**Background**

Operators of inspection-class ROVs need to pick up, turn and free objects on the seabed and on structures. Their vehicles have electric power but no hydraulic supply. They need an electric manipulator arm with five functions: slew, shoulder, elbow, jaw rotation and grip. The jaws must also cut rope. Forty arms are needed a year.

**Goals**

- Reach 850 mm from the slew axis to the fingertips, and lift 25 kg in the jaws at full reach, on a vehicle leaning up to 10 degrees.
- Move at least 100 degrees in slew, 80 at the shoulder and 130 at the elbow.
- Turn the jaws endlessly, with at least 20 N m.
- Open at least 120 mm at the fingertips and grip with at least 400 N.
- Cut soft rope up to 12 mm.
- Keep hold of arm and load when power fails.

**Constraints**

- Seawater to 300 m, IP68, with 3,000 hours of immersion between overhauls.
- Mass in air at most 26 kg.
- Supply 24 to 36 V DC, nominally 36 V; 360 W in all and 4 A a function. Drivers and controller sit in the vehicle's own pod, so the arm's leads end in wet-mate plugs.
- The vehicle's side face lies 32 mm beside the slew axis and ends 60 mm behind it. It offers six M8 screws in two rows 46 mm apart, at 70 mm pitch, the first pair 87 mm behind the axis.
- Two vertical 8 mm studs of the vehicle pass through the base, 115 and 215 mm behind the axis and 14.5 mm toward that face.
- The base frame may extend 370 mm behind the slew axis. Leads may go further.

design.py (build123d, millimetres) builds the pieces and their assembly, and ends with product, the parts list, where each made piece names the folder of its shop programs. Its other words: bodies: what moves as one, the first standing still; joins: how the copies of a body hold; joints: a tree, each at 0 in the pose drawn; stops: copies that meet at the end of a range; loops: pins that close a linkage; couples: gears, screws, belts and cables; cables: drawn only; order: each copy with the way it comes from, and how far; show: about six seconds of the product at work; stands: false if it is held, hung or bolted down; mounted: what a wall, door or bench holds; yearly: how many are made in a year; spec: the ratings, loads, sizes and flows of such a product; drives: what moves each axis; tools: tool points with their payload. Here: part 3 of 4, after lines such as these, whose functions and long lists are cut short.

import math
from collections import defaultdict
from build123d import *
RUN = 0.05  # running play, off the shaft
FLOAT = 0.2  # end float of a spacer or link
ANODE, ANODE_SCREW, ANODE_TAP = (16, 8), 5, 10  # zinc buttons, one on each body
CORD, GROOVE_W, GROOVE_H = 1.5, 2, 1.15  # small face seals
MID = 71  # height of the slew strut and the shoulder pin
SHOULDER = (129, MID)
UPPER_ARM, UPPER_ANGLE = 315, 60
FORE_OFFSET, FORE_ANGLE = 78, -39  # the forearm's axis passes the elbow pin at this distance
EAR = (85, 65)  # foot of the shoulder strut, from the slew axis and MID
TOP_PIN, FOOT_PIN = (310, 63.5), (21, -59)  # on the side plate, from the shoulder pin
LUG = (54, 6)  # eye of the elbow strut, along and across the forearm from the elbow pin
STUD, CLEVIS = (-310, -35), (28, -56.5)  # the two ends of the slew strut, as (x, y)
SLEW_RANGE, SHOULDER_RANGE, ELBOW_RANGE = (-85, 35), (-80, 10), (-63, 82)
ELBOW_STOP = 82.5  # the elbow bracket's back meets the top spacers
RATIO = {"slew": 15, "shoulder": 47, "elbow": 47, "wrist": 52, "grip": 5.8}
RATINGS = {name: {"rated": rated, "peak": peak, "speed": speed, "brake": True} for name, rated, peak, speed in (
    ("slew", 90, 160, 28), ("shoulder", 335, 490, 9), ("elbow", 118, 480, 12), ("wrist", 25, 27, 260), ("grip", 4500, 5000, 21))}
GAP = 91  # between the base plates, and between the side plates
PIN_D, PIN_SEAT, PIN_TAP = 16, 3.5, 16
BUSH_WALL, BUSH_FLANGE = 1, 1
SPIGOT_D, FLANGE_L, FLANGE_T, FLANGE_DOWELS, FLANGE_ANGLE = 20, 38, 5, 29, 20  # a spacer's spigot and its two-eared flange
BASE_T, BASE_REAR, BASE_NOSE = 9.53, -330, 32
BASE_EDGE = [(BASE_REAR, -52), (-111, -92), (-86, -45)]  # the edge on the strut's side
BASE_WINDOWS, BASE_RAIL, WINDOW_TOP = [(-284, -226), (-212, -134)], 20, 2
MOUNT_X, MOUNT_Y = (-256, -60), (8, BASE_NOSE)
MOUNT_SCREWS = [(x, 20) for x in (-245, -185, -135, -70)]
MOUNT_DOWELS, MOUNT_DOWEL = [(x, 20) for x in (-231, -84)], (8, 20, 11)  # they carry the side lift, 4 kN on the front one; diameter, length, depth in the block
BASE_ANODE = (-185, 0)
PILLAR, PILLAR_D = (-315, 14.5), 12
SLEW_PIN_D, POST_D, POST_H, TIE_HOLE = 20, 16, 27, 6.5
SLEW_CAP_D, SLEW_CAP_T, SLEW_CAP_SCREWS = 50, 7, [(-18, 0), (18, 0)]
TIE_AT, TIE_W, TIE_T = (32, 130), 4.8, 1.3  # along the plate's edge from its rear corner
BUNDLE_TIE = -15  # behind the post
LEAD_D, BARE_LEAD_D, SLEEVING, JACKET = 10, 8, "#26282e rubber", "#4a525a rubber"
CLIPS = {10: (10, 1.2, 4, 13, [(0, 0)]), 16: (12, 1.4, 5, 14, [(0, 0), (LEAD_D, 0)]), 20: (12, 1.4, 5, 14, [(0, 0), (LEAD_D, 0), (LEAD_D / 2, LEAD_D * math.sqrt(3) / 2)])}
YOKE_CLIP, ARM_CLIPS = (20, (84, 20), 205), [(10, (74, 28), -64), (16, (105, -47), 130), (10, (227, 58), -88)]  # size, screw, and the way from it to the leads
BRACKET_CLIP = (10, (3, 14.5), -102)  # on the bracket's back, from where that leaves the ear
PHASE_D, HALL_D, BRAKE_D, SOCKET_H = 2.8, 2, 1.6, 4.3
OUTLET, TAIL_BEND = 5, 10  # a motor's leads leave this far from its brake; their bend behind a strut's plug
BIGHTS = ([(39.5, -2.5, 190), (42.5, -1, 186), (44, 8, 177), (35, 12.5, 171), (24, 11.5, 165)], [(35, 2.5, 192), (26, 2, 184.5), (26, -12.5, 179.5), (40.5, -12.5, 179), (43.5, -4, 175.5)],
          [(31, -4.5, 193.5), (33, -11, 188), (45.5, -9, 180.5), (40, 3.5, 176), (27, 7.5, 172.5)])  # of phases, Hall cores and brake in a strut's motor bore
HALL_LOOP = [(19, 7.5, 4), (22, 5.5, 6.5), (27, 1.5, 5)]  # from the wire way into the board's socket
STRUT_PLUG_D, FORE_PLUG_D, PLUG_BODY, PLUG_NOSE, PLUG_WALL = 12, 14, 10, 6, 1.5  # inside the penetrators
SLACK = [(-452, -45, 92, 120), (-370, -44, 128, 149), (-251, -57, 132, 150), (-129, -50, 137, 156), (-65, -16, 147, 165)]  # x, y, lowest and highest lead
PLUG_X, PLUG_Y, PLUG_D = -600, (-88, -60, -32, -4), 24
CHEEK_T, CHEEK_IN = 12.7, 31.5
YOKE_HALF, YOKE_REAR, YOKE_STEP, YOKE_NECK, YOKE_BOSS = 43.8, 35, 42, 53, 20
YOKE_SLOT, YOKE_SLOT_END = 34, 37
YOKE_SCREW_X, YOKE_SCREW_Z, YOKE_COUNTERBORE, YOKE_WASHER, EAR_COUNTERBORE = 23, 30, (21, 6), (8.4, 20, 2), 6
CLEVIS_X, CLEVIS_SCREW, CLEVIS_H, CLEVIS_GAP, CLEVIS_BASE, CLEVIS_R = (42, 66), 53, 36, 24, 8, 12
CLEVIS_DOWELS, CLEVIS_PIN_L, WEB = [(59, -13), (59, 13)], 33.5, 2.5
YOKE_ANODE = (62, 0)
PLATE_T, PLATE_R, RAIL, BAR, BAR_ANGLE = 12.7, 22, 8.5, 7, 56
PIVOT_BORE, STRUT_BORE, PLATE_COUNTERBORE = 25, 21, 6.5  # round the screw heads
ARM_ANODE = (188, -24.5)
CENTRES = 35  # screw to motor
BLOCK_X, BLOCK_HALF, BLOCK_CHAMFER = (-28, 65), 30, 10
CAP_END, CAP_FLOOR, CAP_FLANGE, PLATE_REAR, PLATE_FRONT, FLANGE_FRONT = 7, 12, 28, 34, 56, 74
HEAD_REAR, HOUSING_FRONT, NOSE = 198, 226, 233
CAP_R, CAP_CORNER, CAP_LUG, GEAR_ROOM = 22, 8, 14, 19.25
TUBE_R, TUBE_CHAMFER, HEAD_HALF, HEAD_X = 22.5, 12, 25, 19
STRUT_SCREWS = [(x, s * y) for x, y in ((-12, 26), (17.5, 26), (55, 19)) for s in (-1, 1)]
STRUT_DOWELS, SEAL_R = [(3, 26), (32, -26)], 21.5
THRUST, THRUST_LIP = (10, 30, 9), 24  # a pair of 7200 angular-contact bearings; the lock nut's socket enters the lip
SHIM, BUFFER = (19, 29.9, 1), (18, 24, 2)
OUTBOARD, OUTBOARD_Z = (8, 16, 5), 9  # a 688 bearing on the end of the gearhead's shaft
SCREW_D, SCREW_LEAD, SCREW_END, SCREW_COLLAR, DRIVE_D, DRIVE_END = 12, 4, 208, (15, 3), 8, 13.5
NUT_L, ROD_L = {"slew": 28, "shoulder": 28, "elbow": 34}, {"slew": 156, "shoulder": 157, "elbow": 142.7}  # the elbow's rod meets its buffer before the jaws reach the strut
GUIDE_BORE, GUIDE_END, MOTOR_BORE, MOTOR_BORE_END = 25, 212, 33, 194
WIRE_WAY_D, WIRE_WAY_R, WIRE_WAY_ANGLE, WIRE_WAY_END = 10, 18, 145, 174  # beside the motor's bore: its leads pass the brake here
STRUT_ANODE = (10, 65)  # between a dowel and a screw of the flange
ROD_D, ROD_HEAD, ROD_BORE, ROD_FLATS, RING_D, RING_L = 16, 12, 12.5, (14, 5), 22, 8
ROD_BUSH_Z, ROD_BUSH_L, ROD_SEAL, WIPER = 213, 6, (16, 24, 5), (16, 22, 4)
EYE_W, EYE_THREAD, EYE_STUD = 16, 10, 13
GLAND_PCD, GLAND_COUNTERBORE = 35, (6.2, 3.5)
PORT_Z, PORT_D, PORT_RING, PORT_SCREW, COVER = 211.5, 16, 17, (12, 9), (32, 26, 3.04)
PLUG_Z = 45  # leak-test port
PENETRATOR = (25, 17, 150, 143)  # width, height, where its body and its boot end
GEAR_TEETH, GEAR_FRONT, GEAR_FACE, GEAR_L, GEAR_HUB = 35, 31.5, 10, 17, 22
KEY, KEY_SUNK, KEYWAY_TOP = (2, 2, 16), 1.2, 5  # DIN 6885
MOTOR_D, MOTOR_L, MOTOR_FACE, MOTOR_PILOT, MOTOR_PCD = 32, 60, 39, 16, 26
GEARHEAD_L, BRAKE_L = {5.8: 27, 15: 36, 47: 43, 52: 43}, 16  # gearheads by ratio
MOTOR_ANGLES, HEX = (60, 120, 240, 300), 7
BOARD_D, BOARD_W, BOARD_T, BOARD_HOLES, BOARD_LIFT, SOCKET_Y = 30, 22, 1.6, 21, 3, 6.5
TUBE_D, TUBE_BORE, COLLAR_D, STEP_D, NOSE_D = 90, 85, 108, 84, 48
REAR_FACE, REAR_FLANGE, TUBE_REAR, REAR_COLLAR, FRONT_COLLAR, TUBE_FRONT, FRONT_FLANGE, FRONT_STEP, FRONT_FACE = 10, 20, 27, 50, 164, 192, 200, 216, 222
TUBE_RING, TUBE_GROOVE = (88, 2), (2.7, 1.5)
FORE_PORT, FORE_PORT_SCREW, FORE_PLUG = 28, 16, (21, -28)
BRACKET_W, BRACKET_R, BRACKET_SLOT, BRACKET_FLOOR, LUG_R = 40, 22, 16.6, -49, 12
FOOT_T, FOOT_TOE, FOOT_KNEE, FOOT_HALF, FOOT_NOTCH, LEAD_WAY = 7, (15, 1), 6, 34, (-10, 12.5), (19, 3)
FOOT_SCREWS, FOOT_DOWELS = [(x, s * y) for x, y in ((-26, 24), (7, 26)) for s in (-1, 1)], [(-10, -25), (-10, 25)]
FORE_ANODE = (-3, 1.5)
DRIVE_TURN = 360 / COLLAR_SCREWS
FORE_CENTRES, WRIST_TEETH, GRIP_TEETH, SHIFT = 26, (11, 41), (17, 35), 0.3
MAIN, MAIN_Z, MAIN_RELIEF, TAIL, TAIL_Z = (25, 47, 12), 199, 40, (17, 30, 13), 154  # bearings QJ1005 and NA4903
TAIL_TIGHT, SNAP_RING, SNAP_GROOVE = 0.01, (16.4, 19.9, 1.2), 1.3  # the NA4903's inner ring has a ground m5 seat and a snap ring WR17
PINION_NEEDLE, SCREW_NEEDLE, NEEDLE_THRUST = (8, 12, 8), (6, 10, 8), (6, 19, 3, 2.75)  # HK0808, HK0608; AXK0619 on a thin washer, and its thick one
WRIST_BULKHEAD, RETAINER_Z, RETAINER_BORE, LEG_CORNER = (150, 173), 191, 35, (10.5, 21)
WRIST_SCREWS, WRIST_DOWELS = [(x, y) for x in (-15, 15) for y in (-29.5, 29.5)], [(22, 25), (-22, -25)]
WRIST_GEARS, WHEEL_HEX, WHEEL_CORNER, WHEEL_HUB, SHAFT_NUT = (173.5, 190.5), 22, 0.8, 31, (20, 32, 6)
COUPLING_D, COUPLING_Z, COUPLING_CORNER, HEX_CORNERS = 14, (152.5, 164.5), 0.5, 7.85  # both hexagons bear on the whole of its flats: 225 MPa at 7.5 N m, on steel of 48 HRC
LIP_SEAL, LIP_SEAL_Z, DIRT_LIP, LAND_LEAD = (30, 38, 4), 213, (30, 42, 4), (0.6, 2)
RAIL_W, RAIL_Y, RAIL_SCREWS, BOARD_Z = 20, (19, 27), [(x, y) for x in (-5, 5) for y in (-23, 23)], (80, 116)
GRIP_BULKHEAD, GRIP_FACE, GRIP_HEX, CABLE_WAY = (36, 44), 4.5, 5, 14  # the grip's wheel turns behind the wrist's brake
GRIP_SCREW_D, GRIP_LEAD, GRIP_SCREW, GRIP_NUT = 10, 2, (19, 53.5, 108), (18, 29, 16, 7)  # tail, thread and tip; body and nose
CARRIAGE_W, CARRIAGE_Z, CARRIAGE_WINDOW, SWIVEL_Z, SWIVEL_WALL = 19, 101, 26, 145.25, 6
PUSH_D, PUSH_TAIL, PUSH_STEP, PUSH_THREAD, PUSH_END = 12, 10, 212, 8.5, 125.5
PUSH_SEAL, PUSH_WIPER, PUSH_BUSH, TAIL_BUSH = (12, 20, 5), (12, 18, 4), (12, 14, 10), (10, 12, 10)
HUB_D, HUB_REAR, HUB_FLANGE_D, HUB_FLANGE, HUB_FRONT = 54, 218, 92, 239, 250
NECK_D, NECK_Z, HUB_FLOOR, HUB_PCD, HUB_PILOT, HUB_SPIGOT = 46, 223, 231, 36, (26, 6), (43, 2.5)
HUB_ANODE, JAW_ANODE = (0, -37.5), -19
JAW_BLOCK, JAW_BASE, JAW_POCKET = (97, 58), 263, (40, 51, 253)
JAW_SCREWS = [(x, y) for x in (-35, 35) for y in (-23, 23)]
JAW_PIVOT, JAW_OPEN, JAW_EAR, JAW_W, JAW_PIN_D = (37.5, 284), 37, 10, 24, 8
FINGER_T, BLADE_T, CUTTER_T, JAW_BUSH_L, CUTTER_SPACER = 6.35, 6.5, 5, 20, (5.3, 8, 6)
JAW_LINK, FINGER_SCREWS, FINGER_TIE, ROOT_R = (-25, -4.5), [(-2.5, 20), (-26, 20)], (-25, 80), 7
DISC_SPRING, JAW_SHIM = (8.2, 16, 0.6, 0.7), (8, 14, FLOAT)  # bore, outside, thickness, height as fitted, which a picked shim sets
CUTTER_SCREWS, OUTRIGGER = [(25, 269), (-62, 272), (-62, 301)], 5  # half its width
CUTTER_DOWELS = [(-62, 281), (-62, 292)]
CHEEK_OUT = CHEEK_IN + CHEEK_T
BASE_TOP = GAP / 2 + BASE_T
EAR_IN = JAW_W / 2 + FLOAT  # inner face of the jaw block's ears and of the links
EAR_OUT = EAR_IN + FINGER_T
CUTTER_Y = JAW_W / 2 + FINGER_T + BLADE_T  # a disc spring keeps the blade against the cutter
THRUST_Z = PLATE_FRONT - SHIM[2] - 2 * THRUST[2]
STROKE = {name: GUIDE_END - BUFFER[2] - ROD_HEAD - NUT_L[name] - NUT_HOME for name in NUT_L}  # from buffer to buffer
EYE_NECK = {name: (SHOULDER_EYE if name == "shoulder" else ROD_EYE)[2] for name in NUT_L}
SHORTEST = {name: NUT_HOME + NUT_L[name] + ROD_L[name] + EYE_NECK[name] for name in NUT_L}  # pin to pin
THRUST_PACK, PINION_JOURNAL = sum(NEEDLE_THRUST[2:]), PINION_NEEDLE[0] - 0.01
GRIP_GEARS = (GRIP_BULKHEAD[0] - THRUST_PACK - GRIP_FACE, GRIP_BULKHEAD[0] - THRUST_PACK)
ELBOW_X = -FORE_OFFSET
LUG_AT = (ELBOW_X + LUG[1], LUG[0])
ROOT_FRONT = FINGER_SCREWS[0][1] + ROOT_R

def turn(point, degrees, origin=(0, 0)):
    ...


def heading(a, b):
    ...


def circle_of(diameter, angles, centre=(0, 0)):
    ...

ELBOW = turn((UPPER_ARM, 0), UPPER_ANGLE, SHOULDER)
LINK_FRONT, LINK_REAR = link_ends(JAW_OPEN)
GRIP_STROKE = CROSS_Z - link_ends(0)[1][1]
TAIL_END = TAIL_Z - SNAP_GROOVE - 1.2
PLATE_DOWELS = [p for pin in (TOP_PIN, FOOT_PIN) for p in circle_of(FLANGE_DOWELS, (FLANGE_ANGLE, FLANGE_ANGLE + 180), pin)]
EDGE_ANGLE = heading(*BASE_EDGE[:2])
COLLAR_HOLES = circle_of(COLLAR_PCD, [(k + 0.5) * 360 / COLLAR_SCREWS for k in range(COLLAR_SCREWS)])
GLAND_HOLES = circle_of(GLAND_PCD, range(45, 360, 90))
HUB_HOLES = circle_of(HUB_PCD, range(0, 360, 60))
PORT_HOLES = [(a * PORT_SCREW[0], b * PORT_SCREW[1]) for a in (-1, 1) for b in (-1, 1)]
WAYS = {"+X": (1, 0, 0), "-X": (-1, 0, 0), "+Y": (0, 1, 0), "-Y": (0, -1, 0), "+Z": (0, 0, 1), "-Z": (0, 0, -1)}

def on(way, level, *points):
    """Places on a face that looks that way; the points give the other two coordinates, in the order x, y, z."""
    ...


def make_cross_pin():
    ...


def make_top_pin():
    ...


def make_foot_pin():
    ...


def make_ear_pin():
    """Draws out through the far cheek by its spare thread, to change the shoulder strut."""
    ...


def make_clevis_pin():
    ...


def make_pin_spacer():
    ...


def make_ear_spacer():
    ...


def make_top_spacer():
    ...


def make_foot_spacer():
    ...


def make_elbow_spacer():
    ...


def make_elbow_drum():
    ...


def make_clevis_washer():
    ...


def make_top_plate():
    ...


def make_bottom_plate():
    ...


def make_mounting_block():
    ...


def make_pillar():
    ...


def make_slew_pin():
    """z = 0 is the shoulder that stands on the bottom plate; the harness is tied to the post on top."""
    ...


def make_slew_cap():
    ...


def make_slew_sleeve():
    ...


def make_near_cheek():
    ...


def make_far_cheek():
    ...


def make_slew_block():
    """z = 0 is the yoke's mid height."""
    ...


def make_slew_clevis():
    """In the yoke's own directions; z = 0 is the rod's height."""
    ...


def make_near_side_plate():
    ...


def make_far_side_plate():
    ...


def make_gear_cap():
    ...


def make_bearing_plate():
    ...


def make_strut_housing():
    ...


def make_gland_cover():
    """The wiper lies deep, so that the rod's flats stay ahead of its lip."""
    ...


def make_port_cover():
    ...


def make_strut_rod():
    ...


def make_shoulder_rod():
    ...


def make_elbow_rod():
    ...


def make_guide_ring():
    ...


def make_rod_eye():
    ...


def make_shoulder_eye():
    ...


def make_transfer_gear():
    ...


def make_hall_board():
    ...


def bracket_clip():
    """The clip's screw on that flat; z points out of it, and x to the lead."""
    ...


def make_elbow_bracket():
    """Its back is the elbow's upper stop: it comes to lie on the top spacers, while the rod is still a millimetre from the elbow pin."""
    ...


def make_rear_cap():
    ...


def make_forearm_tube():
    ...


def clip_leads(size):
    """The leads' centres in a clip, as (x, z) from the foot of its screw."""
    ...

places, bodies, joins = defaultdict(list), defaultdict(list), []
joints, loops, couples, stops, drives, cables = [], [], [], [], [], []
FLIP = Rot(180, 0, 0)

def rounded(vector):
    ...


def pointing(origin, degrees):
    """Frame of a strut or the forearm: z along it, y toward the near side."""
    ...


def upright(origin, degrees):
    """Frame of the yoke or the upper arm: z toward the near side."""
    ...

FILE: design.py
class Bench:
    """Pieces that go together in one frame, in the order in which they are put."""

    def __init__(self, name, frame, body):
        self.name, self.frame, self.body, self.steps = name, frame, body, []

    def point(self, *at):
        return rounded((self.frame * Pos(*at)).position)

    def way(self, way, spot=Location()):
        return rounded(Plane(self.frame * spot).from_local_coords(WAYS.get(way, way)) - (self.frame * spot).position)

    def copy(self, piece, spot, body=None):
        places[piece].append(self.frame * spot)
        bodies[body or self.body].append(f"{piece}-{len(places[piece])}")
        return bodies[body or self.body][-1]

    def put(self, piece, spots=Location(), way=None, travel=70, body=None, **joined):
        """Without a way, each copy comes in along its own z."""
        steps = defaultdict(list)
        for spot in spots if isinstance(spots, list) else [spots]:
            name = self.copy(piece, spot, body)
            steps[tuple(self.way(way) if way else self.way("+Z", spot))].append(name)
            joins.extend([name, other, kind] for kind, other in joined.items())
        self.steps += [{"put": names, "from": list(source), "travel": travel} for source, names in steps.items()]
        return name

    def unit(self, way, travel, *parts):
        """The parts of one bought unit, as (piece, spot, body)."""
        names = [self.copy(*part) for part in parts]
        self.steps.append({"put": names, "from": self.way(way), "travel": travel})
        return names

    def take(self, other, way, travel):
        self.steps += [{"group": other.name, "steps": other.steps}, {"put": ["@" + other.name], "from": self.way(way), "travel": travel}]

    def joint(self, name, kind, base, moves, at, axis, *span):
        joints.append({"name": name, "type": kind, "on": base, "moves": moves, "at": self.point(*at), "axis": self.way(axis), **({"range": rounded(span)} if span else {})})

    def loop(self, first, second, at, axis="+Y"):
        loops.append({"between": [first, second], "at": self.point(*at), "axis": self.way(axis)})

    def via(self, at, way=None, body=None):
        return [body or self.body, self.point(*at), way and self.way(way)]


def lead(d, finish, *through):
    """Where a point names no direction, the lead runs evenly from the one before to the one after."""
    for before, here, after in zip(through, through[1:], through[2:]):
        a, b = Vector(here[1]) - Vector(before[1]), Vector(after[1]) - Vector(here[1])
        here[2] = here[2] or rounded((a.normalized() * b.length + b.normalized() * a.length).normalized())
    cables.append({"d": d, "finish": finish, "through": list(through)})


def ball_bearing(bench, size, z, way, inner, x=0):
    return bench.unit(way, 40, (f"Bearing {size} outer ring", Pos(x, 0, z), None), (f"Bearing {size} inner ring", Pos(x, 0, z), inner))


def needle_bearing(bench, name, spot, way, turning, seat_):
    cup, _ = bench.unit(way, 30, (f"Bearing {name} cup", spot, None), (f"Bearing {name} needles", spot, turning))
    joins.append([cup, seat_, "press"])


def thrust_bearing(bench, face, still, turning, way):
    return bench.unit(way, 70, ("Bearing AXK0619 cage", face, still), ("Bearing AXK0619 washer", face, turning))


def model(name):
    """Shoulder and elbow have one ratio, but not one brake."""
    return f"{RATIO[name]} to 1" + " shoulder" * (name == "shoulder")


def gearmotor(bench, name, shaft, spot, turning, way, spin=0):
    """Gives the gearhead and its shaft."""
    return bench.unit(way, 60, (shaft, spot * Rot(0, 0, spin), turning), *[(f"{part} {model(name)}", spot, None) for part in ("Gearhead", "Motor for", "Brake for")])[1::-1]


def at_motor(bench, x, degrees, z, radial, axial):
    """A motor's leads leave at its side, at a slant."""
    return bench.via((*turn((MOTOR_D / 2, 0), degrees, (x, 0)), z), (*turn((radial, 0), degrees), axial))


def fit_anode(bench, face, body=None):
    bench.put("Anode", face, travel=15, body=body)
    bench.put("Countersunk screw M5x16", face * Pos(0, 0, ANODE[1]), travel=25, body=body)


def fit_clip(bench, size, spot):
    """Gives a bench in the clip's own frame, for the leads' ways."""
    _, band, d, _, _ = CLIPS[size]
    bench.put(f"P-clip {size}", spot, travel=20)
    bench.put(f"Cap screw M{d}x10", spot * Pos(0, 0, 2 * band), travel=20)
    clip = Bench("clip", bench.frame * spot, bench.body)
    clip.leads = clip_leads(size)
    return clip


def inner_face(z, size, at, degrees):
    """A clip's size and place on the face of a near plate that looks inward."""
    return size, Pos(*at, z) * Rot(0, 0, degrees) * FLIP


def penetrator(bench, name, socket_, way):
    """The motors' plug is drawn out through the port as the housing goes on; it is mated outside, and goes back in with the penetrator."""
    entry = Bench(f"{bench.name} entry", bench.frame, bench.body)
    entry.put(f"{name} plug", socket_, travel=20, press=entry.put(f"{name} penetrator"))
    bench.take(entry, way, 40)


def hall_board(bench, face):
    holes = [face * Pos(x * BOARD_HOLES / 2, 0) for x in (-1, 1)]
    bench.put("Board spacer", holes, travel=20)
    bench.put("Hall board", face * Pos(0, 0, BOARD_LIFT), travel=20)
    bench.put("Cap screw M2.5x8", [hole * Pos(0, 0, BOARD_LIFT + BOARD_T) for hole in holes], travel=20)


def strut(name, frame, length, base, moved):
    """One of the three struts, pinned to the body `base` and pushing the body `moved`. Each has a rod of its own length, so that its buffers lie just outside its range."""
    case, rod, spindle, shaft = (f"{name} {part}" for part in ("strut", "rod", "screw", "motor"))
    b, nut_z, rear = Bench(case, frame, case), length - EYE_NECK[name] - ROD_L[name], MOTOR_FACE + GEARHEAD_L[RATIO[name]] + MOTOR_L + BRAKE_L
    kind = "Elbow" if name == "elbow" else "Strut"
    plate = b.put("Bearing plate")
    b.put("Dowel 4x30", [Pos(*p, PLATE_REAR - 4) for p in STRUT_DOWELS], press=plate)
    for z in (THRUST_Z, THRUST_Z + THRUST[2]):
        ball_bearing(b, 7200, z, "+Z", spindle)
    shim = b.put("Bearing shim", Pos(0, 0, PLATE_FRONT - SHIM[2]), travel=20)  # picked so that the housing clamps the outer rings by 0.02 to 0.05
    rear_buffer = b.put("Buffer", Pos(0, 0, PLATE_FRONT), travel=20, glue=shim)
    ball_screw, nut = b.unit("+Z", 60, (f"{kind} ball screw", Rot(0, 0, 90), spindle), (f"{kind} ball nut", Pos(0, 0, nut_z), rod))
    b.put("Lock nut", Pos(0, 0, THRUST_Z - 5), "-Z", 30, spindle)
    gearhead_, motor_shaft = gearmotor(b, name, f"Keyed shaft {model(name)}", Pos(CENTRES, 0, MOTOR_FACE) * FLIP, shaft, "+Z", 90)
    b.put("Countersunk screw M3x10", on("-Z", PLATE_REAR, *circle_of(MOTOR_PCD, MOTOR_ANGLES, (CENTRES, 0))))
    gears = []
    for x, spin, body in ((0, 90, spindle), (CENTRES, -90, shaft)):
        hub = Pos(x, 0, GEAR_FRONT) * Rot(0, 0, spin) * FLIP
        b.put("Key", hub * on("+X", DRIVE_D / 2 - KEY_SUNK, (0, GEAR_L / 2))[0] * Rot(0, 0, 90), travel=10, body=body)
        gears.append(b.put("Transfer gear", hub, travel=30, body=body))
        b.put("Set screw M3x5", hub * on("+X", DRIVE_D / 2 - KEY_SUNK + KEY[1] + 5, (0, (GEAR_FACE + GEAR_L) / 2))[0], travel=15, body=body)
    ball_bearing(b, 688, OUTBOARD_Z, "-Z", shaft, CENTRES)
    hall_board(b, Pos(CENTRES, 0, rear) * Rot(0, 0, 90))
    b.put("Guide ring", Pos(0, 0, nut_z + FLOAT / 2), travel=130, body=rod)
    ram = b.put("Strut rod" if name == "slew" else f"{name.title()} rod", Pos(0, 0, nut_z), travel=130, body=rod)
    front_buffer = b.put("Buffer", Pos(0, 0, nut_z + ROD_HEAD), travel=170, body=rod, glue=ram)
    b.put("Block seal", Pos(0, 0, PLATE_FRONT - GROOVE_H / 2), travel=310)
    housing = b.put("Strut housing", travel=310)
    b.put("Block seal", Pos(0, 0, PLATE_REAR + GROOVE_H / 2), "-Z", 30)
    cap = b.put("Gear cap", way="-Z", travel=30)
    b.put("Cap screw M4x40", on("-Z", CAP_FLANGE, *STRUT_SCREWS))
    b.put("Pivot bush", on("+Y", CAP_R) + on("-Y", -CAP_R), press=cap)
    b.put("Rod bush", Pos(0, 0, ROD_BUSH_Z), travel=150, press=housing)
    b.put("Rod seal", Pos(0, 0, ROD_BUSH_Z + ROD_BUSH_L), travel=150)
    cover = b.put("Gland cover", travel=150)
    b.put("Cap screw M3x10", on("+Z", NOSE - GLAND_COUNTERBORE[1], *GLAND_HOLES))
    b.put("Wiper", Pos(0, 0, HOUSING_FRONT), travel=150, press=cover)
    eye = b.put("Shoulder eye" if name == "shoulder" else "Rod eye", Pos(0, 0, length), body=rod)
    b.put("Top pin bush" if name == "shoulder" else "Eye bush", on("+Y", 0.5 - EYE_W / 2, (0, length)), body=rod, press=eye)
    b.put("Port seal", on("+Y", HEAD_HALF - GROOVE_H / 2, (CENTRES, PORT_Z)) + on("-Y", GROOVE_H / 2 - HEAD_HALF, (CENTRES, PORT_Z)))
    penetrator(b, "Strut", on("-Y", HEAD_HALF - PLUG_NOSE, (CENTRES, PORT_Z)), "+Y")
    b.put("Port cover", Pos(CENTRES, -HEAD_HALF, PORT_Z) * Rot(90, 0, 0))
    b.put("Cap screw M4x60", on("-Y", -HEAD_HALF - COVER[2], *[(CENTRES + x, PORT_Z + z) for x, z in PORT_HOLES]))
    b.put("Bonded seal", on("+X", BLOCK_X[1], (0, PLUG_Z)))
    b.put("Cap screw M4x8", on("+X", BLOCK_X[1] + 1, (0, PLUG_Z)))
    fit_anode(b, (on("+Y", BLOCK_HALF, STRUT_ANODE) if name == "slew" else on("-Y", -BLOCK_HALF, STRUT_ANODE))[0])

    ends = (SHORTEST[name] - length, SHORTEST[name] + STROKE[name] - length)
    b.joint(f"{name} strut swing", "hinge", base, case, (0, 0, 0), "+Y")
    b.joint(f"{name} stroke", "slide", case, rod, (0, 0, GUIDE_END), "+Z", *ends)
    b.joint(spindle, "hinge", case, spindle, (0, 0, PLATE_FRONT), "+Z")
    b.joint(shaft, "hinge", case, shaft, (CENTRES, 0, MOTOR_FACE), "+Z")
    b.loop(rod, moved, (0, 0, length))
    stops.extend({"joint": f"{name} stroke", "at": round(end, 4), "between": pair} for end, pair in zip(ends, ([nut, rear_buffer], [front_buffer, housing])))
    couples.append({"follows": spindle, "drive": f"{name} stroke", "ratio": -360 / SCREW_LEAD, "between": [ball_screw, nut], "unit": True})
    couples.append({"follows": shaft, "drive": spindle, "ratio": -1, "between": gears[::-1]})
    drives.append({"joint": name, "by": [gearhead_, motor_shaft], **RATINGS[name]})

    def in_way(r, aside, z, way):
        return b.via((*turn((r, 0), WIRE_WAY_ANGLE + aside, (CENTRES, 0)), z), way)

    def tail(d, finish, x, bight, *end):
        """From the plug; its spare bight in the motor's bore lets the plug come out of the port."""
        face = HEAD_HALF - PLUG_NOSE - PLUG_BODY
        bend = [b.via((CENTRES + x, *turn((0, TAIL_BEND), a, (face, PORT_Z - TAIL_BEND))), (0, *turn((-1, 0), a))) for a in (0, 30, 60, 90)]
        lead(d, finish, *bend, *[b.via(at) for at in bight], *end)

    socket_, outlet = rear + BOARD_LIFT + BOARD_T + SOCKET_H, rear - BRAKE_L - OUTLET
    tail(PHASE_D, "red plastic", 0, BIGHTS[0], in_way(20.5, -5, rear - 3, "-Z"), in_way(20.5, -5, outlet + 11, "-Z"), at_motor(b, CENTRES, WIRE_WAY_ANGLE - 5, outlet, -1, -1))
    tail(HALL_D, "grey plastic", 3, BIGHTS[1], b.via((CENTRES + SOCKET_Y, 0, socket_), "-Z"))
    tail(BRAKE_D, "blue plastic", -3, BIGHTS[2], in_way(18, 2.5, rear - 3, "-Z"), at_motor(b, CENTRES, WIRE_WAY_ANGLE + 2.5, rear - BRAKE_L / 2, -1, -1))
    lead(HALL_D, "grey plastic", at_motor(b, CENTRES, WIRE_WAY_ANGLE + 9.5, outlet, 1, 1), in_way(19.5, 9.5, outlet + 9, "+Z"), in_way(19.5, 9.5, socket_ - 4, "+Z"),
         *[b.via((x, y, socket_ + z)) for x, y, z in HALL_LOOP], b.via((CENTRES - SOCKET_Y, 0, socket_), "-Z"))
    b.boot = (CENTRES, HEAD_HALF + PENETRATOR[1] / 2, PENETRATOR[3])
    return b


def jaw(fore, side, spin):
    """The root of a jaw with its two fingers; the lower one carries the blade."""
    b = Bench(f"{side} jaw", fore.frame * Rot(0, 0, spin) * Pos(JAW_PIVOT[0], 0, JAW_PIVOT[1]) * Rot(90, 0, -JAW_OPEN), f"{side} jaw")
    root, outside = b.put("Jaw root"), JAW_W / 2 + FINGER_T
    b.put("Jaw bush", Pos(0, 0, -JAW_BUSH_L / 2), press=root)
    fit_anode(b, on("+Y", ROOT_FRONT, (JAW_ANODE, 0))[0])
    b.put("Finger", Pos(0, 0, -outside), "-Z")
    b.put("Finger spacer", Pos(*FINGER_TIE, -JAW_W / 2))
    b.put("Cap screw M6x16", on("-Z", -outside, *FINGER_SCREWS, FINGER_TIE))
    b.put("Finger", Pos(0, 0, JAW_W / 2))
    if side == "lower":
        b.put("Blade", Pos(0, 0, outside))
        b.put("Countersunk screw M6x20", on("+Z", outside + BLADE_T, FINGER_SCREWS[0]))
        b.put("Cap screw M6x20", on("+Z", outside + BLADE_T, FINGER_TIE))
        b.put("Disc spring", on("-Z", DISC_SPRING[3] - JAW_W / 2), travel=20)
        b.put("Jaw shim", on("-Z", -JAW_W / 2), travel=20)  # picked to the blade's height under the cutter
    b.put("Cap screw M6x16", on("+Z", outside, *([FINGER_SCREWS[1]] if side == "lower" else [*FINGER_SCREWS, FINGER_TIE])))
    b.root = root
    return b


def jaw_pins(fore, body, holder, *points):
    """Retaining compound fixes a pin in its holder and seals the bore; it turns in the bush or the links only."""
    end = EAR_OUT + RUN
    fore.put("Jaw pin", on("+Y", -end, *points), body=body, glue=holder)
    fore.put("Washer M5", on("+Y", end, *points) + on("-Y", -end, *points), body=body)
    fore.put("Cap screw M5x8", on("+Y", end + 1, *points) + on("-Y", -end - 1, *points), body=body)

def forearm(frame):
    b, core = Bench("forearm", frame, "forearm"), Bench("forearm", frame * Rot(0, 0, DRIVE_TURN), "forearm")
    core.steps, b.core, mesh = b.steps, core, DRIVE_TURN * WRIST_TEETH[1] / WRIST_TEETH[0]
    cap = core.put("Front cap")
    ball_bearing(b, "QJ1005", MAIN_Z, "-Z", "wrist")
    b.put("Wrist seal", Pos(0, 0, LIP_SEAL_Z), press=cap)
    b.put("Wrist wiper", Pos(0, 0, FRONT_FACE - DIRT_LIP[2]), press=cap)
    shaft = b.put("Wrist shaft", travel=80, body="wrist")
    b.put("Tail bush", Pos(0, 0, TAIL_END), "-Z", body="wrist", press=shaft)
    retainer = core.put("Bearing retainer", way="-Z")
    needle_bearing(core, "HK0808", Pos(FORE_CENTRES, 0, RETAINER_Z), "-Z", "wrist motor", retainer)
    core.put("Dowel 4x12", [Pos(*p, RETAINER_Z - 5) for p in WRIST_DOWELS], "-Z", press=retainer)
    wrist_wheel = b.put("Wrist wheel", Pos(0, 0, WRIST_GEARS[0]), "-Z", body="wrist")
    b.put("Shaft nut", on("-Z", WRIST_GEARS[0]), body="wrist")
    b.put("Bearing NA4903 inner ring", Pos(0, 0, TAIL_Z), "-Z", 30, "wrist", press=shaft)
    b.put("Snap ring", Pos(0, 0, TAIL_Z - SNAP_RING[2]), "-Z", 10, "wrist", snap=shaft)  # it has no lugs, and passes through the needles
    wrist_pinion = core.put("Wrist pinion", Pos(FORE_CENTRES, 0, 0) * Rot(0, 0, mesh), "-Z", body="wrist motor")

    w = Bench("wrist drive", core.frame, "forearm")
    wrist_bulkhead = w.put("Wrist bulkhead")
    w.put("Bearing NA4903 outer ring", Pos(0, 0, TAIL_Z), "+Z", 40, press=wrist_bulkhead)
    needle_bearing(w, "HK0808", Pos(FORE_CENTRES, 0, WRIST_BULKHEAD[1] - PINION_NEEDLE[2]), "+Z", "wrist motor", wrist_bulkhead)
    w.put("Coupling", Pos(FORE_CENTRES, 0, COUPLING_Z[0] + FLOAT / 2) * Rot(0, 0, mesh), "-Z", body="wrist motor")
    wrist_gearhead, wrist_shaft = gearmotor(w, "wrist", "Wrist motor shaft", Pos(FORE_CENTRES, 0, WRIST_BULKHEAD[0]), "wrist motor", "-Z", mesh)
    w.put("Cap screw M3x25", on("+Z", WRIST_BULKHEAD[1] - GLAND_COUNTERBORE[1], *circle_of(MOTOR_PCD, MOTOR_ANGLES, (FORE_CENTRES, 0))))
    w.put("Motor rail", [Rot(0, 0, 0), Rot(0, 0, 180)], "-Z")
    w.put("Countersunk screw M4x35", on("+Z", WRIST_BULKHEAD[1], *RAIL_SCREWS))
    b.take(w, "-Z", 50)
    core.put("Cap screw M5x60", on("-Z", WRIST_BULKHEAD[0], *WRIST_SCREWS))
    for z in BOARD_Z:  # both on the rail beside the port
        hall_board(core, Location(Plane((0, -RAIL_Y[1], z), x_dir=(0, 0, -1), z_dir=(0, -1, 0))))

    b.put("Push rod seal", Pos(0, 0, HUB_FLOOR), body="wrist")
    hub, wiper = b.put("Wrist hub", body="wrist"), HUB_FRONT + HUB_SPIGOT[1] - PUSH_WIPER[2]
    b.put("Hub bush", Pos(0, 0, wiper - PUSH_BUSH[2]), body="wrist", press=hub)
    b.put("Push rod wiper", Pos(0, 0, wiper), body="wrist", press=hub)
    b.put("Cap screw M5x16", on("+Z", HUB_FLANGE, *HUB_HOLES), body="wrist")
    fit_anode(b, on("+Z", HUB_FRONT, HUB_ANODE)[0], "wrist")
    push_rod = b.put("Push rod", travel=140, body="push rod")
    thrust_bearing(b, Pos(0, 0, SWIVEL_Z), "carriage", "push rod", "-Z")
    carriage, wall = core.put("Carriage", way="-Z", travel=110, body="carriage"), SWIVEL_Z - SWIVEL_WALL
    thrust_bearing(b, on("-Z", wall)[0], "carriage", "push rod", "-Z")
    b.steps[-1] = {"put": b.steps[-1]["put"], "path": [b.way((0, 0, PUSH_END - wall - 1)), core.way((-TUBE_BORE / 2, 0, 0))]}  # in through the carriage's window
    b.put("Nylon nut M6", on("-Z", wall - THRUST_PACK), body="push rod")  # set to leave the swivel no play
    ball_screw, nut = core.unit("-Z", 70, ("Grip ball screw", Location(), "grip screw"), ("Grip ball nut", Pos(0, 0, CARRIAGE_Z), "carriage"))
    thrust_bearing(b, Pos(0, 0, GRIP_BULKHEAD[1]), None, "grip screw", "-Z")

    g = Bench("grip drive", core.frame, "forearm")
    needle_bearing(g, "HK0608", Pos(0, 0, GRIP_BULKHEAD[0]), "-Z", "grip screw", g.put("Grip bulkhead"))
    grip_gearhead, grip_shaft = gearmotor(g, "grip", "Grip motor shaft", Pos(-FORE_CENTRES, 0, GRIP_BULKHEAD[1]) * FLIP, "grip motor", "+Z")
    g.put("Countersunk screw M3x12", on("-Z", GRIP_BULKHEAD[0], *circle_of(MOTOR_PCD, MOTOR_ANGLES, (-FORE_CENTRES, 0))))
    grip_pinion = g.put("Grip pinion", Pos(-FORE_CENTRES, 0, GRIP_GEARS[0]), "-Z", body="grip motor", glue=grip_shaft)
    b.take(g, "-Z", 140)
    core.put("Countersunk screw M4x20", on("-Z", GRIP_BULKHEAD[0], *RAIL_SCREWS))
    thrust_bearing(b, on("-Z", GRIP_BULKHEAD[0])[0], None, "grip screw", "-Z")
    grip_wheel = core.put("Grip wheel", Pos(0, 0, GRIP_GEARS[0]), "-Z", body="grip screw")
    b.put("Nylon nut M5", on("-Z", GRIP_GEARS[0]), body="grip screw")

    b.put("Tube seal", Pos(0, 0, TUBE_FRONT - TUBE_GROOVE[1] / 2), "-Z", 180)
    b.put("Forearm tube", way="-Z", travel=180)
    b.put("Cap screw M4x16", on("+Z", FRONT_FLANGE, *COLLAR_HOLES))
    b.put("Tube seal", Pos(0, 0, TUBE_REAR + TUBE_GROOVE[1] / 2), "-Z")
    lid = b.put("Rear cap", way="-Z")
    b.put("Cap screw M4x16", on("-Z", REAR_FLANGE, *COLLAR_HOLES))
    b.put("Dowel 4x12", [Pos(*p, REAR_FACE - 5.5) for p in FOOT_DOWELS], "-Z", press=lid)
    bracket = b.put("Elbow bracket", way="-Z")
    b.put("Cap screw M6x16", on("-Z", REAR_FACE - FOOT_T, *FOOT_SCREWS))
    b.put("Pivot bush", on("+Y", BRACKET_W / 2, (ELBOW_X, 0)) + on("-Y", -BRACKET_W / 2, (ELBOW_X, 0)), press=bracket)
    fit_anode(b, on("-Y", -FOOT_HALF, FORE_ANODE)[0])
    b.clip = fit_clip(b, BRACKET_CLIP[0], bracket_clip())
    b.put("Port seal", on("-Z", REAR_FACE + GROOVE_H / 2, (FORE_PORT, 0)))
    penetrator(b, "Forearm", Pos(FORE_PORT, 0, REAR_FACE + PLUG_NOSE), "-Z")
    b.put("Cap screw M4x12", on("-Z", REAR_FACE - 4, (FORE_PORT, -FORE_PORT_SCREW), (FORE_PORT, FORE_PORT_SCREW)))
    b.put("Bonded seal", on("-Z", REAR_FACE, FORE_PLUG))
    b.put("Cap screw M4x8", on("-Z", REAR_FACE - 1, FORE_PLUG))

    block = b.put("Jaw block", body="wrist")
    b.put("Cap screw M5x25", on("+Z", JAW_BASE, *JAW_SCREWS), body="wrist")
    for side, s, spin in (("upper", 1, 0), ("lower", -1, 180)):
        pivot, front, rear = ((s * x, z) for x, z in (JAW_PIVOT, LINK_FRONT, LINK_REAR))
        fingers = jaw(b, side, spin)
        b.take(fingers, "+Z", 60)
        b.joint(f"{side} jaw", "hinge", "wrist", f"{side} jaw", (pivot[0], 0, pivot[1]), "+Y" if s > 0 else "-Y", -JAW_OPEN, 0)
        for link, way, y in ((f"{side} near link", "+Y", EAR_OUT), (f"{side} far link", "-Y", -EAR_IN)):
            b.put("Jaw link", Pos(rear[0], y, rear[1]) * Rot(90, 0, heading(rear, front)), way, body=link)
            b.joint(link, "hinge", "push rod", link, (rear[0], y - FINGER_T / 2, rear[1]), "+Y")
            b.loop(link, f"{side} jaw", (front[0], y - FINGER_T / 2, front[1]))
        for body, holder, centre in (("wrist", block, pivot), (f"{side} jaw", fingers.root, front), ("push rod", push_rod, rear)):
            jaw_pins(b, body, holder, centre)
    top = CUTTER_Y + CUTTER_T
    b.put("Dowel 4x12", on("+Y", top - 12.5, *CUTTER_DOWELS), body="wrist", press=block)
    b.put("Cutter", Pos(0, top, 0) * Rot(90, 0, 0), "+Y", body="wrist")
    b.put("Cap screw M5x16", on("+Y", top, CUTTER_SCREWS[0]), body="wrist")
    b.put("Cutter spacer", on("+Y", top, *CUTTER_SCREWS[1:]), body="wrist")
    b.put("Cap screw M5x25", on("+Y", top + CUTTER_SPACER[2], *CUTTER_SCREWS[1:]), body="wrist")

    b.joint("wrist", "hinge", "forearm", "wrist", (0, 0, MAIN_Z), "+Z")
    joints[-1]["after"] = {name: 0 for name in RATINGS if name != "wrist"}
    core.joint("wrist motor", "hinge", "forearm", "wrist motor", (FORE_CENTRES, 0, WRIST_BULKHEAD[0]), "+Z")
    b.joint("grip", "slide", "forearm", "carriage", (0, 0, CARRIAGE_Z), "+Z", -GRIP_STROKE, 0)
    b.joint("grip screw", "hinge", "forearm", "grip screw", (0, 0, GRIP_BULKHEAD[1]), "+Z")
    core.joint("grip motor", "hinge", "forearm", "grip motor", (-FORE_CENTRES, 0, GRIP_BULKHEAD[1]), "+Z")
    b.joint("push rod", "slide", "wrist", "push rod", (0, 0, HUB_FLANGE), "+Z", -GRIP_STROKE, 0)
    b.loop("push rod", "carriage", (0, 0, SWIVEL_Z), "+Z")  # it turns with the jaws and slides with the carriage
    stops.extend({"joint": "grip", "at": round(end, 4), "between": pair} for end, pair in ((-GRIP_STROKE, ["Finger-1", "Finger-4"]), (0, [carriage, wrist_bulkhead])))
    couples.append({"follows": "wrist motor", "drive": "wrist", "ratio": -WRIST_TEETH[1] / WRIST_TEETH[0], "between": [wrist_pinion, wrist_wheel]})
    couples.append({"follows": "grip screw", "drive": "grip", "ratio": -360 / GRIP_LEAD, "between": [ball_screw, nut], "unit": True})
    couples.append({"follows": "grip motor", "drive": "grip screw", "ratio": -GRIP_TEETH[1] / GRIP_TEETH[0], "between": [grip_pinion, grip_wheel]})
    drives.append({"joint": "wrist", "by": [wrist_gearhead, wrist_shaft], **RATINGS["wrist"]})
    drives.append({"joint": "grip", "by": [grip_gearhead, grip_shaft], **RATINGS["grip"]})
    return b


def yoke(shoulder_strut):
    b = Bench("yoke", upright((0, MID), 0), "yoke")
    blocks = [Rot(-90, 0, 0), Rot(90, 0, 0)]
    rear, front = ([(x, z) for z in (-YOKE_SCREW_Z, YOKE_SCREW_Z)] for x in (-YOKE_SCREW_X, YOKE_SCREW_X))
    for s, name, out in ((-1, "Far cheek", "-Z"), (1, "Near cheek", "+Z")):
        side = Bench(name.lower(), b.frame, b.body)
        plate = side.put(name, Pos(0, 0, s * CHEEK_IN))
        if s > 0:
            b.clip = fit_clip(side, *inner_face(CHEEK_IN, *YOKE_CLIP))
            b.take(side, "+Z", 70)
        else:
            b.steps += side.steps
            fit_anode(b, on(out, -CHEEK_OUT, YOKE_ANODE)[0])
            for spot in blocks:
                b.put("Slew bush", spot * Pos(0, 0, YOKE_HALF), press=b.put("Slew block", spot, "+Z"))
            b.put("Slew sleeve", blocks[0] * Pos(0, 0, (FLOAT - YOKE_SLOT) / 2), "+Z")
            b.put("Ear pin", Pos(*EAR, -CHEEK_OUT))
            b.put("Ear spacer", Pos(*EAR, FLOAT / 2 - CHEEK_IN))
            b.take(shoulder_strut, "+Z", 90)
            b.put("Ear spacer", Pos(*EAR, CAP_R + BUSH_FLANGE + FLOAT / 2))
        b.put("Countersunk screw M8x30", on(out, s * CHEEK_OUT, *rear))
        b.put("Yoke washer", on(out, s * (CHEEK_OUT - YOKE_COUNTERBORE[1]), *front))
        b.put("Cap screw M8x25", on(out, s * (CHEEK_OUT - YOKE_COUNTERBORE[1] + YOKE_WASHER[2]), *front))
        b.put("Pivot bush", on(out, s * CHEEK_OUT, (SHOULDER[0], 0)), press=plate)
    b.put("Cap screw M6x12", on("+Z", CHEEK_OUT - EAR_COUNTERBORE, EAR))
    b.put("Dowel 4x10", [Pos(*p, CHEEK_OUT - 6.5) for p in CLEVIS_DOWELS], press=plate)
    b.put("Slew clevis", blocks[0], "+Z")
    b.put("Cap screw M8x20", on("+Z", CHEEK_OUT + CLEVIS_BASE, (CLEVIS_SCREW, 0)))
    return b


def upper_arm(frame, yoke_, fore):
    b, lid = Bench("arm", frame, "upper arm"), Bench("near side", frame, "upper arm")
    pivots, ends, coned = [(0, 0), (UPPER_ARM, 0)], GAP / 2 + PLATE_T - PLATE_COUNTERBORE, {"Top": TOP_PIN, "Foot": FOOT_PIN}
    for s, out, inward, side, name, spacer in ((-1, "-Z", "+Z", b, "Far side plate", "Elbow spacer"), (1, "+Z", "-Z", lid, "Near side plate", "Elbow drum")):
        plate = side.put(name, Pos(0, 0, s * GAP / 2))
        side.put("Dowel 4x10", on(inward, s * (GAP / 2 + FLANGE_T), *PLATE_DOWELS), travel=20, press=plate)
        for pin, centre in coned.items():
            b.put(f"{pin} spacer", on(inward, s * GAP / 2, centre)[0] * Rot(0, 0, -s * FLANGE_ANGLE), "+Z", 110)
        if s < 0:
            fit_anode(b, on(out, -GAP / 2 - PLATE_T, ARM_ANODE)[0])
            b.put("Cross pin", [Pos(*p, -GAP / 2 - PIN_SEAT) for p in pivots])
            for pin, centre in coned.items():
                b.put(f"{pin} pin", Pos(*centre))
        b.put(spacer, on(inward, s * (GAP - FLOAT) / 2, pivots[1]), "+Z", 110)
        if s < 0:
            b.take(yoke_, "+Z", 120)
            b.take(fore, "+Z", 120)
        else:
            b.clips = [fit_clip(lid, *inner_face(GAP / 2, *clip)) for clip in ARM_CLIPS]  # the leads are laid in before the plate goes on
            b.take(lid, "+Z", 70)
        b.put("Washer M8", on(out, s * ends, *pivots, *coned.values()))
        b.put("Cap screw M8x16", on(out, s * (ends + 1.6), *pivots))
        b.put("Cap screw M8x20", on(out, s * (ends + 1.6), *coned.values()))
    return b


def base(slew_strut, arm):
    b = Bench("base", Pos(0, 0, MID), "base")
    b.put("Bottom plate", Pos(0, 0, -GAP / 2))
    block, low = Bench("block", b.frame, "base"), GAP / 2 - MOUNT_DOWEL[2]
    block.put("Dowel 8x20", on("+Z", low, *MOUNT_DOWELS) + on("-Z", -low, *MOUNT_DOWELS), travel=25, press=block.put("Mounting block"))
    fit_anode(block, on("-Y", MOUNT_Y[0], BASE_ANODE)[0])
    b.take(block, "+Z", 70)
    b.put("Pillar", Pos(*PILLAR, -GAP / 2))
    b.put("Cross pin", Pos(*STUD, -GAP / 2 - PIN_SEAT))
    b.put("Countersunk screw M6x20", on("-Z", -BASE_TOP, *MOUNT_SCREWS, PILLAR), travel=25)
    b.put("Countersunk screw M8x20", on("-Z", -BASE_TOP, STUD), travel=25)
    b.put("Pin spacer", Pos(*STUD, (FLOAT - GAP) / 2), travel=110)
    b.take(slew_strut, "+Z", 110)
    b.put("Pin spacer", Pos(*STUD, CAP_R + BUSH_FLANGE + FLOAT / 2))
    b.take(arm, "+X", 150)
    b.put("Clevis washer", [Pos(*CLEVIS, (EYE_W + FLOAT) / 2), Pos(*CLEVIS, (FLOAT - CLEVIS_GAP) / 2)], "-Y", 30, "yoke")
    b.put("Clevis pin", Pos(*CLEVIS, -CLEVIS_H / 2), "-Z", 35, "yoke")
    b.put("Cap screw M6x16", Pos(*CLEVIS, CLEVIS_H / 2), body="yoke")
    post = b.put("Slew pin", Pos(0, 0, -GAP / 2), travel=120)
    plate = b.put("Top plate", Pos(0, 0, GAP / 2), travel=45)
    b.put("Countersunk screw M6x20", on("+Z", BASE_TOP, *MOUNT_SCREWS, PILLAR))
    b.put("Countersunk screw M8x20", on("+Z", BASE_TOP, STUD))
    b.put("Set screw M5x20", on("-Y", -(SLEW_PIN_D - RUN) / 2 - 20, (0, BASE_TOP - BASE_T / 2)), travel=25)
    b.put("Slew cap", Pos(0, 0, BASE_TOP), travel=35)
    b.put("Countersunk screw M5x16", on("+Z", BASE_TOP + SLEW_CAP_T, *SLEW_CAP_SCREWS))
    b.ties = [Pos(*turn((x, BASE_RAIL / 2), EDGE_ANGLE, BASE_EDGE[0]), BASE_TOP) * Rot(0, 0, EDGE_ANGLE) for x in TIE_AT] + [Pos(0, 0, BASE_TOP + POST_H)]
    for spot, anchor in zip(b.ties, (plate, plate, post)):
        tie = b.copy("Cable tie", spot * on("+X", 0)[0])
        joins.append([tie, anchor, "tie"])
        b.steps.append({"put": [tie], "in_place": "tied"})
    b.ties.append(Pos(BUNDLE_TIE, 0, BASE_TOP + POST_H))
    b.steps.append({"put": [b.copy("Bundle tie", b.ties[-1] * on("+X", 0)[0])], "in_place": "tied"})
    b.put("Plug", on("-X", PLUG_X, *[(y, PLUG_D / 2 - MID) for y in PLUG_Y]))
    return b


ear, top_pin, foot_pin = (EAR[0], MID + EAR[1]), turn(TOP_PIN, UPPER_ANGLE, SHOULDER), turn(FOOT_PIN, UPPER_ANGLE, SHOULDER)
lug, fore_origin = turn(LUG, FORE_ANGLE, ELBOW), turn((0, FORE_OFFSET), FORE_ANGLE, ELBOW)
slew_frame = Pos(*STUD, MID) * Rot(0, 0, heading(STUD, CLEVIS)) * Location(Plane((0, 0, 0), x_dir=(0, -1, 0), z_dir=(1, 0, 0)))
slew_strut = strut("slew", slew_frame, math.dist(STUD, CLEVIS), "base", "yoke")
shoulder_strut = strut("shoulder", pointing(ear, heading(ear, top_pin)), math.dist(ear, top_pin), "yoke", "upper arm")
elbow_strut = strut("elbow", pointing(foot_pin, heading(foot_pin, lug)), math.dist(foot_pin, lug), "upper arm", "forearm")
fore = forearm(pointing(fore_origin, FORE_ANGLE))
fore.take(elbow_strut, "-X", 40)
fore.put("Clevis pin", on("+Y", -BRACKET_W / 2, LUG_AT), "-Y")
fore.put("Cap screw M6x16", on("+Y", CLEVIS_PIN_L + WEB - BRACKET_W / 2, LUG_AT))
swivel = yoke(shoulder_strut)
arm = upper_arm(upright(SHOULDER, UPPER_ANGLE), swivel, fore)
whole = base(slew_strut, arm)
whole.joint("slew", "hinge", "base", "yoke", (0, 0, 0), "+Z", *SLEW_RANGE)
arm.joint("shoulder", "hinge", "yoke", "upper arm", (0, 0, 0), "+Z", *SHOULDER_RANGE)
arm.joint("elbow", "hinge", "upper arm", "forearm", (UPPER_ARM, 0, 0), "+Z", *ELBOW_RANGE)
stops.append({"joint": "elbow", "at": ELBOW_STOP, "between": ["Elbow bracket-1", "Top spacer-1"]})


# Electrics. One rail, 36 V DC and 10 A (24 V will do, at two thirds of the speed), feeds five drivers of 4 A in the vehicle's pod, which is left out;
# the controller shares the 10 A among the axes that move, and an axis at rest is held by its brake and takes none. The fused feed switch and the
# watchdog are the stop. Each driver gives one motor three phases (0.5 mm2) and 5 V, 20 mA for its three Hall sensors, and reads them back;
# each has an output of 24 V, 0.25 A that lifts the brake.
#   slew:     driver 1, 10-way plug, 8 mm lead under the slew strut, penetrator, Strut plug-1; phases and brake direct, Hall cores through Hall board-1
#   shoulder: driver 2, 10-way plug, 8 mm lead in 10 mm sleeving over the base and under the shoulder, penetrator, Strut plug-2; Hall board-2
#   elbow:    driver 3, 10-way plug, a like lead beside it, penetrator, Strut plug-3; Hall board-3
#   wrist and grip: drivers 4 and 5, which share 5 V and ground, 18-way plug, 10 mm lead with a turn round the elbow, penetrator, Forearm plug; Hall board-4 and -5
# With the feed off the brakes close, so that arm, wrist and jaws keep their load and the stored Hall counts stay true. There are no limit switches: a driver ends
# its range short of the buffers, and finds its zero on one of them at 0.5 A (the grip on its carriage's horns); the wrist is endless, and is steered by eye.
def harness(plug_y, side, rank):
    """A lead's way from its plug, through the ties, to the post on the slew pin; rank runs from 0, the lowest, to 1."""
    r = LEAD_D / 2
    ties = [Bench("tie", whole.frame * spot, "base").via((0, side * r, r if side else r + r * math.sqrt(3)), "+X") for spot in whole.ties]
    free = [whole.via((x, y + side * r * 1.1, low + rank * (high - low) - MID)) for x, y, low, high in SLACK]
    return [whole.via((PLUG_X, plug_y, PLUG_D / 2 - MID), "+X"), whole.via((PLUG_X + 70, plug_y, 15 * rank - 38)), *sorted(ties + free, key=lambda via: via[1][0])]


def run(bench, *points):
    return [bench.via(at) for at in points]


def through(clip, k, sense):
    """Both ends of a clip, on its lead k."""
    return [clip.via((clip.leads[k][0], s * sense * LEAD_D / 2, clip.leads[k][1]), (0, sense, 0)) for s in (-1, 1)]


# The clips part each lead into spans of one joint each: post to yoke for the slew; yoke to side plate for the shoulder, whose bight hangs free between the cheeks
# as the arm comes down; side plate to strut; side plate to bracket for the elbow, whose turn closes on the drum as the forearm folds.
upper_clip, lower_clip, elbow_clip = arm.clips
lead(LEAD_D, SLEEVING, *harness(PLUG_Y[2], 0, 1), *run(swivel, (33, 84, 4), (54, 58, 17)), *through(swivel.clip, 0, -1), *run(swivel, (88, -15, 24.5), (114, -28.5, 25.5)),
     *run(arm, (4.5, -27.5, 34.5), (39, -17.5, 39.5)), *through(upper_clip, 0, -1), *run(arm, (150, 36, 39)), *through(elbow_clip, 0, -1),
     *run(arm, (290, 43, 39), (325.5, 37, 38.5), (341.5, 25.5, 39), (350.5, 7.5, 39.5)),
     *run(fore, (-53.5, 36.5, 30.5), (-73, 33, 41), (-96, 29, 37.5), (-113, 25, 20), (-115.5, 20, -4.5), (-101.5, 11.5, -24.5)), *through(fore.clip, 0, -1),
     *run(fore, (-56, -1.5, -22.5), (-46.5, -2, -17), (-37.5, -2, -11), (-26, -1, -5.5)), fore.via((-8, 0, -3.5), "+X"))
lead(LEAD_D, SLEEVING, *harness(PLUG_Y[3], 1, 0.5), *run(swivel, (37, 72, -3), (47, 58, 3)), *through(swivel.clip, 2, -1), *run(swivel, (86, -25, 15.5), (118.5, -40.5, 16.5)),
     *run(arm, (-4.5, -33, 23.5), (24.5, -34, 30), (49.5, -40, 36), (70, -39.5, 38.5)), *through(lower_clip, 1, 1))
lead(LEAD_D, SLEEVING, *harness(PLUG_Y[1], -1, 0), *run(swivel, (33, 74, 14), (45, 54, 22)), *through(swivel.clip, 1, -1), *run(swivel, (82, -34.5, 26), (115.5, -52.5, 31)),
     *run(arm, (-4, -41.5, 36.5), (16, -42, 35.5), (63, -51.5, 36.5)), *through(lower_clip, 0, 1))
# The sleeving of the shoulder's and the elbow's lead ends in that clip: bare, they take the tight bends before their struts
lead(BARE_LEAD_D, JACKET, through(lower_clip, 1, 1)[1], *run(arm, (119, -2, 33), (128, 26, 29), (130, 53, 30)), *run(shoulder_strut, (10, 32, 103)), shoulder_strut.via(shoulder_strut.boot, "+Z"))
lead(BARE_LEAD_D, JACKET, through(lower_clip, 0, 1)[1], *run(arm, (128, -21, 37)), elbow_strut.via(elbow_strut.boot, "+Z"))
lead(BARE_LEAD_D, JACKET, whole.via((PLUG_X, PLUG_Y[0], PLUG_D / 2 - MID), "+X"), whole.via((-470, PLUG_Y[0], -48)), whole.via((-375, -76, -16)),
     slew_strut.via((CENTRES, 37.5, 35), "+Z"), slew_strut.via((CENTRES, 37.5, 75), "+Z"), slew_strut.via(slew_strut.boot, "+Z"))

wrist_tail, grip_tail = WRIST_BULKHEAD[0] - GEARHEAD_L[RATIO["wrist"]] - MOTOR_L, GRIP_BULKHEAD[1] + GEARHEAD_L[RATIO["grip"]] + MOTOR_L
core, port = fore.core, turn((FORE_PORT, 0), -DRIVE_TURN)


def from_plug(x, y, *points):
    """Out of the forearm's plug and up between the wrist's brake and the grip bulkhead; each tail has a spare bight, so that the plug comes out of the port."""
    return [core.via((port[0] + x, port[1] + y, REAR_FACE + PLUG_NOSE + PLUG_BODY), "+Z"), *run(core, *points)]


def at_board(k, side, sense):
    return core.via((side * SOCKET_Y, -RAIL_Y[1] - BOARD_LIFT - BOARD_T - SOCKET_H, BOARD_Z[k] - 4 * sense), (0, 0, sense))


lead(PHASE_D, "red plastic", *from_plug(2.5, -3, (18, -32, 48), (13, -38, 73), (28, -28, 81), (34, -22, 71)), at_motor(core, FORE_CENTRES, 283, wrist_tail + OUTLET, -1, -1))
lead(BRAKE_D, "blue plastic", *from_plug(4.5, 0, (22, -26, 45), (28, -26, 54), (35, -21, 53)), at_motor(core, FORE_CENTRES, 297, wrist_tail - BRAKE_L / 2, -1, -1))
lead(HALL_D, "grey plastic", *from_plug(0.5, 0.5, (18, -22, 50), (19, -20, 91), (12, -31, 99)), at_board(0, 1, -1))
lead(HALL_D, "grey plastic", at_motor(core, FORE_CENTRES, 235, wrist_tail + OUTLET, 1, 1), core.via((13, -25, 58)), core.via((6, -33, 62)), at_board(0, -1, 1))
lead(PHASE_D, "red plastic", *from_plug(-1, -4, (18, -34, 43), (4, -39, 56), (-18, -33, 70), (-29, -24, 105)), at_motor(core, -FORE_CENTRES, 265, grip_tail - OUTLET, -1, 1))
lead(BRAKE_D, "blue plastic", *from_plug(-3.5, -1.5, (16, -26, 45), (5, -33, 53), (-15, -28, 66), (-21, -23, 115)), at_motor(core, -FORE_CENTRES, 283, grip_tail + BRAKE_L / 2, -1, 1))
lead(HALL_D, "grey plastic", *from_plug(-2.5, 1.5, (17, -19, 44), (23, -19, 75), (24, -22, 125), (15, -31, 134)), at_board(1, 1, -1))
lead(HALL_D, "grey plastic", at_motor(core, -FORE_CENTRES, 300, grip_tail - OUTLET, 1, 1), core.via((-13, -25, 135)), core.via((-8, -34, 130)), at_board(1, -1, -1))


def placed(name, piece):
    return [place * piece for place in places[name]]


if __name__ == "__main__":
    assembly = Compound(children=[
        *placed("Cross pin", make_cross_pin()),  # Cross pin
        *placed("Top pin", make_top_pin()),  # Top pin
        *placed("Foot pin", make_foot_pin()),  # Foot pin
        *placed("Ear pin", make_ear_pin()),  # Ear pin
        *placed("Clevis pin", make_clevis_pin()),  # Clevis pin
        *placed("Pin spacer", make_pin_spacer()),  # Pin spacer
        *placed("Ear spacer", make_ear_spacer()),  # Ear spacer
        *placed("Top spacer", make_top_spacer()),  # Top spacer
        *placed("Foot spacer", make_foot_spacer()),  # Foot spacer
        *placed("Elbow spacer", make_elbow_spacer()),  # Elbow spacer
        *placed("Elbow drum", make_elbow_drum()),  # Elbow drum
        *placed("Clevis washer", make_clevis_washer()),  # Clevis washer
        *placed("Top plate", make_top_plate()),  # Top plate
        *placed("Bottom plate", make_bottom_plate()),  # Bottom plate
        *placed("Mounting block", make_mounting_block()),  # Mounting block
        *placed("Pillar", make_pillar()),  # Pillar
        *placed("Slew pin", make_slew_pin()),  # Slew pin
        *placed("Slew cap", make_slew_cap()),  # Slew cap
        *placed("Slew sleeve", make_slew_sleeve()),  # Slew sleeve
        *placed("Near cheek", make_near_cheek()),  # Near cheek
        *placed("Far cheek", make_far_cheek()),  # Far cheek
        *placed("Slew block", make_slew_block()),  # Slew block
        *placed("Slew clevis", make_slew_clevis()),  # Slew clevis
        *placed("Near side plate", make_near_side_plate()),  # Near side plate
        *placed("Far side plate", make_far_side_plate()),  # Far side plate
        *placed("Gear cap", make_gear_cap()),  # Gear cap
        *placed("Bearing plate", make_bearing_plate()),  # Bearing plate
        *placed("Strut housing", make_strut_housing()),  # Strut housing
        *placed("Gland cover", make_gland_cover()),  # Gland cover
        *placed("Port cover", make_port_cover()),  # Port cover
        *placed("Strut rod", make_strut_rod()),  # Strut rod
        *placed("Shoulder rod", make_shoulder_rod()),  # Shoulder rod
        *placed("Elbow rod", make_elbow_rod()),  # Elbow rod
        *placed("Guide ring", make_guide_ring()),  # Guide ring
        *placed("Rod eye", make_rod_eye()),  # Rod eye
        *placed("Shoulder eye", make_shoulder_eye()),  # Shoulder eye
        *placed("Transfer gear", make_transfer_gear()),  # Transfer gear
        *placed("Hall board", make_hall_board()),  # Hall board
        *placed("Elbow bracket", make_elbow_bracket()),  # Elbow bracket
        *placed("Rear cap", make_rear_cap()),  # Rear cap
        *placed("Forearm tube", make_forearm_tube()),  # Forearm tube
